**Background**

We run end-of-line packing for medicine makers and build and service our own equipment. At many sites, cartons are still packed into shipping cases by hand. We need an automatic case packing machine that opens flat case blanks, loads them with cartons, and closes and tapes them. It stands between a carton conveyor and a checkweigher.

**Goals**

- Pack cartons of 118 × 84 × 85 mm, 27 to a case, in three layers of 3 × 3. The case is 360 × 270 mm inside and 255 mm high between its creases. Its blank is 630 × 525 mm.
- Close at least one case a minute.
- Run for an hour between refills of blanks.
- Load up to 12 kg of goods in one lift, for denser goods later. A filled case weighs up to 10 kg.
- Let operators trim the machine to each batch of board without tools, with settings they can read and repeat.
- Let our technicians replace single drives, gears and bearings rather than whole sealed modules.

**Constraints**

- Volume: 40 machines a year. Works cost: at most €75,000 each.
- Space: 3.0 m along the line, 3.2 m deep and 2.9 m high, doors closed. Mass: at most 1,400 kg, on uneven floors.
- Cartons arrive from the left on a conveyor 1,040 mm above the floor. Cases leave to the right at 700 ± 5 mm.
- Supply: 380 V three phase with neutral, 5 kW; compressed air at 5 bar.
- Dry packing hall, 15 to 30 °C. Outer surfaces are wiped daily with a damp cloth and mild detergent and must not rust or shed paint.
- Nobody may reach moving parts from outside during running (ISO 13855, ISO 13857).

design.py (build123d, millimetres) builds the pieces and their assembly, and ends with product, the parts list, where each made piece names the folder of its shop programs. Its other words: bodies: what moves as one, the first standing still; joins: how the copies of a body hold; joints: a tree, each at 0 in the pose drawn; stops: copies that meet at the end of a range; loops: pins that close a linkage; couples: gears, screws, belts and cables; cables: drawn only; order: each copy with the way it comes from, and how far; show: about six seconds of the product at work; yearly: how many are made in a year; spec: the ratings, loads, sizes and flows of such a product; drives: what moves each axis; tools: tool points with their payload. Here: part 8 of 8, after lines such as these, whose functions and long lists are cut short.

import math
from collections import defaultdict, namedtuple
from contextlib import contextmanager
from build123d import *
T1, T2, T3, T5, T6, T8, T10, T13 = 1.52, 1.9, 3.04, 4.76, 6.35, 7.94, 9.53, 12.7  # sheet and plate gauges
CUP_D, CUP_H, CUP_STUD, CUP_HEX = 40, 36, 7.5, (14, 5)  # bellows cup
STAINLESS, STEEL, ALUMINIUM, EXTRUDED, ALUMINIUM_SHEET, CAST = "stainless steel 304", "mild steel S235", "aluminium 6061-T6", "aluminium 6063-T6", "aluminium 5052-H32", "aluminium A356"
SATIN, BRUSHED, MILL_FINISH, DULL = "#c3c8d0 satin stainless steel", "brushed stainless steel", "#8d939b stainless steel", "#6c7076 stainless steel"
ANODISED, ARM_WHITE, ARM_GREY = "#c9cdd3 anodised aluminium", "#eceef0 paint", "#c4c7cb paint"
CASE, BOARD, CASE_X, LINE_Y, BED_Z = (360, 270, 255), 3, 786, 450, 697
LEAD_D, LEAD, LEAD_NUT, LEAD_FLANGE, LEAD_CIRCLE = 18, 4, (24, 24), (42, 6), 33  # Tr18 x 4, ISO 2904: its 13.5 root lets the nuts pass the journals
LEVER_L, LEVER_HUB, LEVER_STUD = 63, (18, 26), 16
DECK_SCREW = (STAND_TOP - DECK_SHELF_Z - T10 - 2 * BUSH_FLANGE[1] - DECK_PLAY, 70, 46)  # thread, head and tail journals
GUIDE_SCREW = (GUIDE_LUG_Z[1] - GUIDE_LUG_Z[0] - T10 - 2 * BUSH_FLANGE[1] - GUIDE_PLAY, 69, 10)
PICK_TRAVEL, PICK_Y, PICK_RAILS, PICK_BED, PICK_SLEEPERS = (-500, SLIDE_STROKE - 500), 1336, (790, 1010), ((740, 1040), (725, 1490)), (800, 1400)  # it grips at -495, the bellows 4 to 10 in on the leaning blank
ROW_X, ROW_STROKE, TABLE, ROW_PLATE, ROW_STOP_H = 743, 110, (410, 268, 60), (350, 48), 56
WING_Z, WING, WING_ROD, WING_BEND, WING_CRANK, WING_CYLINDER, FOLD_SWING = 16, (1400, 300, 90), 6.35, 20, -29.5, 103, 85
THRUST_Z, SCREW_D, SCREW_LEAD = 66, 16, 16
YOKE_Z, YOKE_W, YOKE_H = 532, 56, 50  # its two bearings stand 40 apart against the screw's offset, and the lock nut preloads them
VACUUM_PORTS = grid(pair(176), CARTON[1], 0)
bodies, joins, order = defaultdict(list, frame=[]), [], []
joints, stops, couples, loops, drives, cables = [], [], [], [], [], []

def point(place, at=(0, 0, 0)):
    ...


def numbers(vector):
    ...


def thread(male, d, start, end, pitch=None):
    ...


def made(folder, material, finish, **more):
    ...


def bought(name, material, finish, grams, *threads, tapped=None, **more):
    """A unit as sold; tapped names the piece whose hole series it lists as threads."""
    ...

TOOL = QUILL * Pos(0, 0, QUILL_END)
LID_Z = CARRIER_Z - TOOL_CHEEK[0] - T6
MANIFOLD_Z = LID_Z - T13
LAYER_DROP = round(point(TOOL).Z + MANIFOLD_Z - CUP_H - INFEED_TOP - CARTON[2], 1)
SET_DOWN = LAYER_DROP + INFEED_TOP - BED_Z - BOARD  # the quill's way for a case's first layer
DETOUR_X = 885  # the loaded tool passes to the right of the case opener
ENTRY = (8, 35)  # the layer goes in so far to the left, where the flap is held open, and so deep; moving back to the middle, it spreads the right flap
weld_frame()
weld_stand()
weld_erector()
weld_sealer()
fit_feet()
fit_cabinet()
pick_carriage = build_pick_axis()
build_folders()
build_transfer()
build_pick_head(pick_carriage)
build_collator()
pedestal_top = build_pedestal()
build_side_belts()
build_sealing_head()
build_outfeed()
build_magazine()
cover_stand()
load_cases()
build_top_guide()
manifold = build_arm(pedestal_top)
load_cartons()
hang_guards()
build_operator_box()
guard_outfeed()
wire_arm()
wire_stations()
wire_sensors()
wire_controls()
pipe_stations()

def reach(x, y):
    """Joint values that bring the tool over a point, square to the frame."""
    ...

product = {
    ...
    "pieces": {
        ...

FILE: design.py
        "Deck lift block": made("deck_lift_block", ALUMINIUM, ANODISED),
        "Bearing tube": made("bearing_tube", STAINLESS, SATIN),
        "Deck screw": bought("stainless lead screw Tr18 x 4 for the deck, ends to drawing", "stainless steel", "stainless steel", 830, thread(True, LEAD_D, 0, -DECK_SCREW[0], LEAD)),
        "Deck rod": made("deck_rod", "hardened stainless steel", "polished stainless steel"),
        "Deck twin screw": bought("stainless lead screw Tr18 x 4 for the deck's far side, ends to drawing", "stainless steel", "stainless steel", 760, thread(True, LEAD_D, 0, -DECK_SCREW[0], LEAD)),
        "Stand top": made("stand_top", STAINLESS, BRUSHED),
        "Deck chain": bought("endless roller chain 08B-1, 168 links, stainless", "stainless steel", "grey steel", 1470),
        "Blank stack": bought("90 corrugated case blanks 630 x 525", "card", "#b08f68 card", 29000, prop=True),
        "Open case": bought("corrugated case 360 x 270 x 255, top flaps up", "card", "#a98458 card", 320, prop=True),
        "Guide bar": made("guide_bar", ALUMINIUM, ANODISED),
        "Left guide block": made("left_guide_block", ALUMINIUM, ANODISED),
        "Right guide block": made("right_guide_block", ALUMINIUM, ANODISED),
        "Guide screw": bought("stainless lead screw Tr18 x 4 for top guide and sealing head, ends to drawing", "stainless steel", "stainless steel", 620, thread(True, LEAD_D, 0, -GUIDE_SCREW[0], LEAD)),
        "Finger clamp": made("finger_clamp", ALUMINIUM, ANODISED),
        "Top finger": made("top_finger", STAINLESS, BRUSHED),
        "Clamp lever": bought("ratchet clamp lever 63, stud M6 x 16", "zinc", "black plastic", 70, thread(True, 6, 0, -LEVER_STUD)),
        "Guide rod": made("guide_rod", "hardened stainless steel", "polished stainless steel"),
        "Left upper lug": made("left_upper_lug", STAINLESS, BRUSHED),
        "Right upper lug": made("right_upper_lug", STAINLESS, BRUSHED),
        "Arm base": made("arm_base", CAST, "#dfe3e8 paint"),
        "Shoulder motor housing": made("shoulder_motor_housing", ALUMINIUM, "black anodised aluminium"),
        "Bearing 6805 inner": {"bought": "BEARING 6805"},
        "Bearing 6805 outer": {"bought": "BEARING 6805"},
        "Shoulder stator": bought("frameless servo motor 85 x 23, 200 V, 1000 W, 2.4 N m, 4000 rpm", "laminated silicon steel", "copper", 464),
        "Shoulder reducer": bought("strain wave reducer with output spigot, hollow, size 32, 80 to 1, 118 N m, bore 36", "alloy steel", "blackened steel", 3060),
        "Shoulder output": bought("strain wave reducer with output spigot, hollow, size 32, 80 to 1, 118 N m, bore 36", "bearing steel", "bright steel", 900, tapped="Shoulder output"),
        "Shoulder wave generator": bought("strain wave reducer with output spigot, hollow, size 32, 80 to 1, 118 N m, bore 36", "alloy steel", "bright steel", 400, tapped="Shoulder wave generator"),
        "Shoulder rotor hub": made("shoulder_rotor_hub", "steel C45", "blackened steel"),
        "Shoulder rotor": bought("frameless servo motor 85 x 23, 200 V, 1000 W, 2.4 N m, 4000 rpm", "steel ring with neodymium magnets", "nickel", 165),
        "Encoder ring": bought("hollow absolute encoder 52, ring bored to order, 20 bit, battery-backed turns, 5 V", "steel", "blackened steel", 32),
        "Encoder reader": bought("hollow absolute encoder 52, ring bored to order, 20 bit, battery-backed turns, 5 V", "glass epoxy and aluminium", "#1d6b3c plastic", 30),
        "Encoder cap": made("encoder_cap", ALUMINIUM, "black anodised aluminium"),
        "Lead bush": bought("push-in cable bush for a 14 hole, bore 12", "PA6", "black plastic", 0.6),
        "Connector panel": made("connector_panel", STAINLESS, BRUSHED),
        "Arm socket": bought("keyed flange socket M23, 19 poles, 20 A", "zinc", "nickel", 60, thread(True, 23, 4, 16, 1)),
        "Arm plug": bought("keyed cable plug M23, 19 poles, 20 A", "zinc", "black plastic", 110, thread(False, 23, 0, 11, 1)),
        "Forearm": made("forearm", CAST, ARM_WHITE),
        "Elbow reducer": bought("strain wave reducer with output spigot, hollow, size 25, 50 to 1, 39 N m, bore 29", "alloy steel", "blackened steel", 1428),
        "Elbow output": bought("strain wave reducer with output spigot, hollow, size 25, 50 to 1, 39 N m, bore 29", "bearing steel", "bright steel", 420, tapped="Elbow output"),
        "Elbow wave generator": bought("strain wave reducer with output spigot, hollow, size 25, 50 to 1, 39 N m, bore 29", "alloy steel", "bright steel", 200, tapped="Elbow wave generator"),
        "Joint rotor hub": made("joint_rotor_hub", "steel C45", "blackened steel"),
        "Joint rotor": bought("frameless servo motor 70 x 18, 200 V, 600 W, 1.25 N m, 5600 rpm", "steel ring with neodymium magnets", "nickel", 95),
        "Joint motor housing": made("joint_motor_housing", ALUMINIUM, ANODISED),
        "Joint stator": bought("frameless servo motor 70 x 18, 200 V, 600 W, 1.25 N m, 5600 rpm", "laminated silicon steel", "copper", 273),
        "Roll reducer": bought("strain wave reducer with output spigot, hollow, size 25, 30 to 1, 27 N m, bore 29", "alloy steel", "blackened steel", 1428),
        "Roll output": bought("strain wave reducer with output spigot, hollow, size 25, 30 to 1, 27 N m, bore 29", "bearing steel", "bright steel", 420, tapped="Roll output"),
        "Roll wave generator": bought("strain wave reducer with output spigot, hollow, size 25, 30 to 1, 27 N m, bore 29", "alloy steel", "bright steel", 200, tapped="Roll wave generator"),
        "Roll encoder cap": made("roll_encoder_cap", ALUMINIUM, "black anodised aluminium"),
        "Thrust housing": made("thrust_housing", ALUMINIUM, ANODISED),
        "Thrust retainer": made("thrust_retainer", STAINLESS, BRUSHED),
        "Screw mast": made("screw_mast", EXTRUDED, ANODISED),
        "Mast head": made("mast_head", STAINLESS, BRUSHED),
        "Lower buffer": bought("urethane buffer sleeve 34 x 25, cut to 18.6, 90 Shore A", "polyurethane", "#c9a23c plastic", 9),
        "Ball screw": bought("ball screw and nut 16 x 16, thread 509 long, ends to drawing, 7.1 kN", "bearing steel", "bright steel", 850, thread(True, 12, THRUST_Z - 10, THRUST_Z, 1)),
        "Ball nut": bought("ball screw and nut 16 x 16, thread 509 long, ends to drawing, 7.1 kN", "bearing steel", "grey steel", 228),
        "Lock nut M12": bought("precision lock nut M12 x 1", "steel", "blackened steel", 14, thread(False, 12, 0, 8, 1)),
        "Quill rotor hub": made("quill_rotor_hub", "steel C45", "blackened steel"),
        "Quill rotor": bought("frameless servo motor 60 x 40, 200 V, 600 W, 1.3 N m, 4500 rpm", "steel ring with neodymium magnets", "nickel", 175),
        "Quill motor can": made("quill_motor_can", ALUMINIUM, ANODISED),
        "Bearing 608 inner": {"bought": "BEARING 608"},
        "Bearing 608 outer": {"bought": "BEARING 608"},
        "Quill stator": bought("frameless servo motor 60 x 40, 200 V, 600 W, 1.3 N m, 4500 rpm", "laminated silicon steel", "copper", 480),
        "Brake body": bought("power-off permanent-magnet holding brake 2 N m, 24 V 9 W, bore 8, 56 x 34, flange", "mild steel S235", "zinc steel", 390),
        "Brake disc": bought("power-off permanent-magnet holding brake 2 N m, 24 V 9 W, bore 8, 56 x 34, flange", "steel hub, disc with linings", "black linings", 25),
        "Can lid": made("can_lid", ALUMINIUM, ANODISED),
        "Quill encoder ring": bought("hollow absolute encoder 52, ring bored to order, 20 bit, battery-backed turns, 5 V", "steel", "blackened steel", 45),
        "Spline holder": made("spline_holder", ALUMINIUM, "black anodised aluminium"),
        "Quill yoke": made("quill_yoke", ALUMINIUM, ANODISED),
        "Bearing 6003 inner": {"bought": "BEARING 6003"},
        "Bearing 6003 outer": {"bought": "BEARING 6003"},
        "Upper buffer": bought("urethane buffer ring 48 x 34 x 4", "polyurethane", "#c9a23c plastic", 5),
        "Quill": bought("ball spline 20, hollow shaft 1010 long, with flanged nut", "bearing steel", "bright steel", 1650, thread(True, 17, YOKE_Z + YOKE_H, YOKE_Z + YOKE_H + 10, 1)),
        "Spline nut": bought("ball spline 20, hollow shaft 1010 long, with flanged nut", "bearing steel", "blackened steel", 330),
        "Lock nut M17": bought("precision lock nut M17 x 1", "steel", "blackened steel", 20, thread(False, 17, 0, 8, 1)),
        "Forearm belly plate": made("forearm_belly_plate", ALUMINIUM_SHEET, ARM_WHITE),
        "Arm board": made("arm_board", "FR4", "green"),
        "Harness turret": made("harness_turret", "PA12", ARM_WHITE),
        "Cover block": made("cover_block", ALUMINIUM, ANODISED),
        "Quill cover lid": made("quill_cover_lid", "PA12", "#d9dbde paint"),
        "Lid insert": {"bought": "INSERT M4x8"},
        "Quill cover front": made("quill_cover_front", ALUMINIUM_SHEET, "#d9dbde paint"),
        "Quill cover rear": made("quill_cover_rear", ALUMINIUM_SHEET, "#d9dbde paint"),
        "Inner link": made("inner_link", CAST, ARM_GREY),
        "Link belly plate": made("link_belly_plate", ALUMINIUM_SHEET, ARM_GREY),
        "Link lid": made("link_lid", ALUMINIUM_SHEET, ARM_GREY),
        "Shoulder buffer": bought("urethane-faced steel stop 26 x 38, for M12", "steel", "black plastic", 85),
        "Manifold": made("manifold", ALUMINIUM, ANODISED),
        "Manifold seal": bought("O-ring 285 x 2.5, NBR 70", "rubber NBR", "black rubber", 5.5),
        "Manifold lid": made("manifold_lid", ALUMINIUM, ANODISED),
        "Tool cheek": made("tool_cheek", ALUMINIUM, "#62656a hard anodised aluminium"),
        "Tool carrier": made("tool_carrier", ALUMINIUM, ANODISED),
        "Tool spacer": made("tool_spacer", ALUMINIUM, ANODISED),
        "Tool plate": made("tool_plate", ALUMINIUM, ANODISED),
        "Tool stem": made("tool_stem", ALUMINIUM, ANODISED),
        "Tool hub": made("tool_hub", ALUMINIUM, ANODISED),
        "Hose post": made("hose_post", STAINLESS, BRUSHED),
        "Guide blade": made("guide_blade", STAINLESS, BRUSHED),
        "Carton layer": bought("layer of nine medicine cartons 118 x 84 x 85", "card", "#c8cacc card", 2250, prop=True),
        "Front pane": made("front_pane", "acrylic", "clear"),
        "Infeed pane": made("infeed_pane", "acrylic", "clear"),
        "Side pane": made("side_pane", "acrylic", "clear"),
        "Pane rib": made("pane_rib", "acrylic", "clear"),
        "Outfeed pane": made("outfeed_pane", "acrylic", "clear"),
        "Switch pane": made("switch_pane", "acrylic", "clear"),
        "Door switch": bought("coded magnetic guard switch, 2 NC, 24 V, 50 N holding magnet", "PBT", "#d5d9d6 plastic", 120),
        "Thrust washer": bought("nylon thrust washer 10.4 x 20 x 3", "PA6", "white plastic", 1),
        "Front door pane": made("front_door_pane", "acrylic", "clear"),
        "Pivot stile": made("pivot_stile", EXTRUDED, ANODISED),
        "Closing stile": made("closing_stile", EXTRUDED, ANODISED),
        "Door magnet": bought("coded magnet for a guard switch, self-adhesive", "PBT", "#d5d9d6 plastic", 30),
        "Door handle": made("door_handle", STAINLESS, SATIN),
        "Handle sleeve": made("handle_sleeve", STAINLESS, SATIN),
        "Handle standoff": made("handle_standoff", STAINLESS, SATIN),
        "Tube plug": bought("ribbed plug for 7/8 inch tube", "HDPE", "#b8bcc2 plastic", 2),
        "Door pivot": bought("stainless shoulder screw 10 x 80, M8", "stainless steel", "stainless steel", 62, thread(True, 8, 0, -13)),
        "Rear door pane": made("rear_door_pane", "acrylic", "clear"),
        "Swivel base": made("swivel_base", ALUMINIUM, ANODISED),
        "Swing drop": made("swing_drop", STAINLESS, SATIN),
        "Swing beam": made("swing_beam", STAINLESS, SATIN),
        "Swing riser": made("swing_riser", STAINLESS, SATIN),
        "Swivel spigot": made("swivel_spigot", STAINLESS, SATIN),
        "Operator box": made("operator_box", STAINLESS, SATIN),
        "Operator box floor": made("operator_box_floor", STAINLESS, SATIN),
        "Operator box top": made("operator_box_top", STAINLESS, SATIN),
        "Touch panel": bought("touch panel 10 inch, 24 V 12 W, IP65 front", "ABS", "#26282c plastic", 1300, tapped="Touch panel"),
        "Touch panel frame": bought("touch panel 10 inch, 24 V 12 W, IP65 front", "aluminium", "#aeb3ba paint", 60),
        "Touch screen": bought("touch panel 10 inch, 24 V 12 W, IP65 front", "glass", "#6f5f8f plastic", 70),
        "Button body": bought("lit push button 22 mm, 24 V, 1 NO 1 NC", "zinc", "chrome", 30, thread(True, 22, 0, -14, 1.5)),
        "Start cap": bought("lit push button 22 mm, 24 V, 1 NO 1 NC", "PC", "#19c08a plastic", 3),
        "Button nut": bought("ring nut M22 x 1.5 for a panel button", "PA6", "black plastic", 4, thread(False, 22, 0, 6, 1.5)),
        "Halt cap": bought("lit push button 22 mm, 24 V, 1 NO 1 NC", "PC", "#f0405a plastic", 3),
        "Reset cap": bought("lit push button 22 mm, 24 V, 1 NO 1 NC", "PC", "#d08018 plastic", 3),
        "Stop body": bought("mushroom emergency stop 22 mm, twist release, 2 NC", "PA6", "black plastic", 30, thread(True, 22, 0, -14, 1.5)),
        "Stop head": bought("mushroom emergency stop 22 mm, twist release, 2 NC", "PA6", "#a82a36 plastic", 14),
        "Operator box back": made("operator_box_back", STAINLESS, SATIN),
        "Button screw M3x8": {"bought": "ISO7380 M3x8"},
        "Button screw M4x10": {"bought": "ISO7380 M4x10"},
        "Button screw M5x12": {"bought": "ISO7380 M5x12"},
        "Button screw M6x16": {"bought": "ISO7380 M6x16"},
        "Button screw M6x20": {"bought": "ISO7380 M6x20"},
        "Cap screw M3x16": {"bought": "ISO4762 M3x16"},
        "Cap screw M3x30": {"bought": "ISO4762 M3x30"},
        "Cap screw M3x40": {"bought": "ISO4762 M3x40"},
        "Cap screw M4x8": {"bought": "ISO4762 M4x8"},
        "Cap screw M4x16": {"bought": "ISO4762 M4x16"},
        "Cap screw M4x20": {"bought": "ISO4762 M4x20"},
        "Cap screw M4x35": {"bought": "ISO4762 M4x35"},
        "Cap screw M5x12": {"bought": "ISO4762 M5x12"},
        "Cap screw M5x20": {"bought": "ISO4762 M5x20"},
        "Cap screw M5x30": {"bought": "ISO4762 M5x30"},
        "Cap screw M5x40": {"bought": "ISO4762 M5x40"},
        "Cap screw M5x65": {"bought": "ISO4762 M5x65"},
        "Cap screw M6x16": {"bought": "ISO4762 M6x16"},
        "Cap screw M6x25": {"bought": "ISO4762 M6x25"},
        "Cap screw M6x65": {"bought": "ISO4762 M6x65"},
        "Cap screw M6x100": {"bought": "ISO4762 M6x100"},
        "Cap screw M6x110": {"bought": "ISO4762 M6x110"},
        "Cap screw M8x20": {"bought": "ISO4762 M8x20"},
        "Cap screw M12x25": {"bought": "ISO4762 M12x25"},
        "Cap screw M12x40": {"bought": "ISO4762 M12x40"},
        "Set screw M5x8": {"bought": "ISO4026 M5x8"},
        "Set screw M6x8": {"bought": "ISO4026 M6x8"},
        "Set screw M8x12": {"bought": "ISO4026 M8x12"},
        "Sunk screw M4x16": {"bought": "ISO10642 M4x16"},
        "Sunk screw M6x20": {"bought": "ISO10642 M6x20"},
    },
    "bodies": bodies, "joins": joins, "joints": joints, "stops": stops, "loops": loops, "couples": couples, "drives": drives, "order": order,
    # Rails: 380 V three phase with neutral and earth, 20 A, from the mains lead through its gland, the main switch and the residual current breaker;
    #   through the four poles of contactors 1 and 2 and a 10 A breaker each, 220 V phase to neutral, to the three inverters (2.5 A) and the six servo drives (7 A, 21 A peak), one and two on a phase;
    #   24 V, 10 A, from the power supply (on a breaker of its own) to safety relay, PLC, robot controller, touch panel, interface board, input boxes and fan;
    #   5 V, 0.5 A, from the arm board to the forearm's encoders, and from the robot controller to the shoulder's; each keeps its encoders' turns on a backup cell;
    #   air at 5 bar from the air unit to the valve bank, whose exhaust throttles set the cylinders' speeds.
    # Earth: from the mains lead to the earth bar, and from there to frame, cabinet leaf, power supply, controller and each drive; a strap to the arm's base, and a core of the arm's power cable to the forearm.
    # Shoulder, elbow, quill and roll motors: servo drives 1 to 4, by the arm's 14 mm power cable, its 6 mm tails and the conduit.
    # Their encoders: by the 12 mm signal cable to the robot controller and on to each drive; the quill brake: interface board, through a contact of the safety relay, by the same cable and the arm board.
    # Pick and transfer servos: drives 5 and 6, each by a power and an encoder cable. Three belt motors: an inverter each, 9 mm cables.
    # Feed motor: 24 V from the safety relay through contactor 3, which the PLC pulls, first carton and case end: PLC, 5 and 6 mm leads.
    # Input box 1: reed switches of the four folders. Input box 2: reed switches of opener, row pusher, wings and tucker,
    #   the three vacuum switches, case and last carton. Their leads are 4 mm, partly in the air sleeves; a 6 mm bus takes both boxes to the PLC.
    # Valves and dump valve: interface board, through the third grommet, the dump valve by way of a contact of the safety relay. Valves 1 to 3 work wings and tucker, 4 the row pusher, 5 the opener, 6 to 9 the folders, 10 and 11 the ejectors.
    # Touch panel and buttons: PLC, through the swing arm. Two stop buttons, the light curtain and six guard switches: safety relay, which drops contactors 1 and 2, the feed motor, the dump valve and the quill brake.
    "cables": cables,
    "tools": [{"on": manifold, "at": numbers(point(TOOL, (0, 0, MANIFOLD_Z - CUP_H))), "payload_kg": 12}],  # with the 9 kg tool, 21 kg on the quill
    "spec": {"grams": 1200000,
             "volts": 380, "watts": 5000,
             "flows": [{"of": "air", "bar": 0.8, "in": numbers(point(TOOL, (*VACUUM_PORTS[0][:2], LID_Z + T6 + 10))), "out": numbers(point(TOOL, (0, 0, MANIFOLD_Z - CUP_H / 2))), "bore": 3}]},  # 0.8 bar of vacuum, drawn from cups to port
    "show": [{"move": {"row pusher": ROW_STROKE, "quill": -LAYER_DROP, "cartons": LAYER_DROP}, "seconds": 0.7},
             {"move": {"quill": 0, "tucker": FOLD_SWING}, "seconds": 0.6},
             {"move": {**reach(DETOUR_X, 830), "row pusher": 0, "near wing": FOLD_SWING, "far wing": FOLD_SWING}, "seconds": 0.9},
             {"move": {**reach(DETOUR_X, LINE_Y), "tucker": 0, "infeed belt": -360}, "seconds": 1},
             {"move": {**reach(CASE_X + 40, LINE_Y), "near wing": 0, "far wing": 0}, "seconds": 0.4},
             {"move": reach(CASE_X - ENTRY[0], LINE_Y), "seconds": 0.4},
             {"move": {"quill": -ENTRY[1]}, "seconds": 0.3},
             {"move": reach(CASE_X, LINE_Y), "seconds": 0.3},
             {"move": {"quill": -SET_DOWN + 0.1, "near belt": -720, "far belt": 720}, "seconds": 1.3},
             {"move": {"pick": PICK_TRAVEL[1] - 5}, "seconds": 0.3},
             {"move": {"opening arm": 90}, "seconds": 0.5}],
}
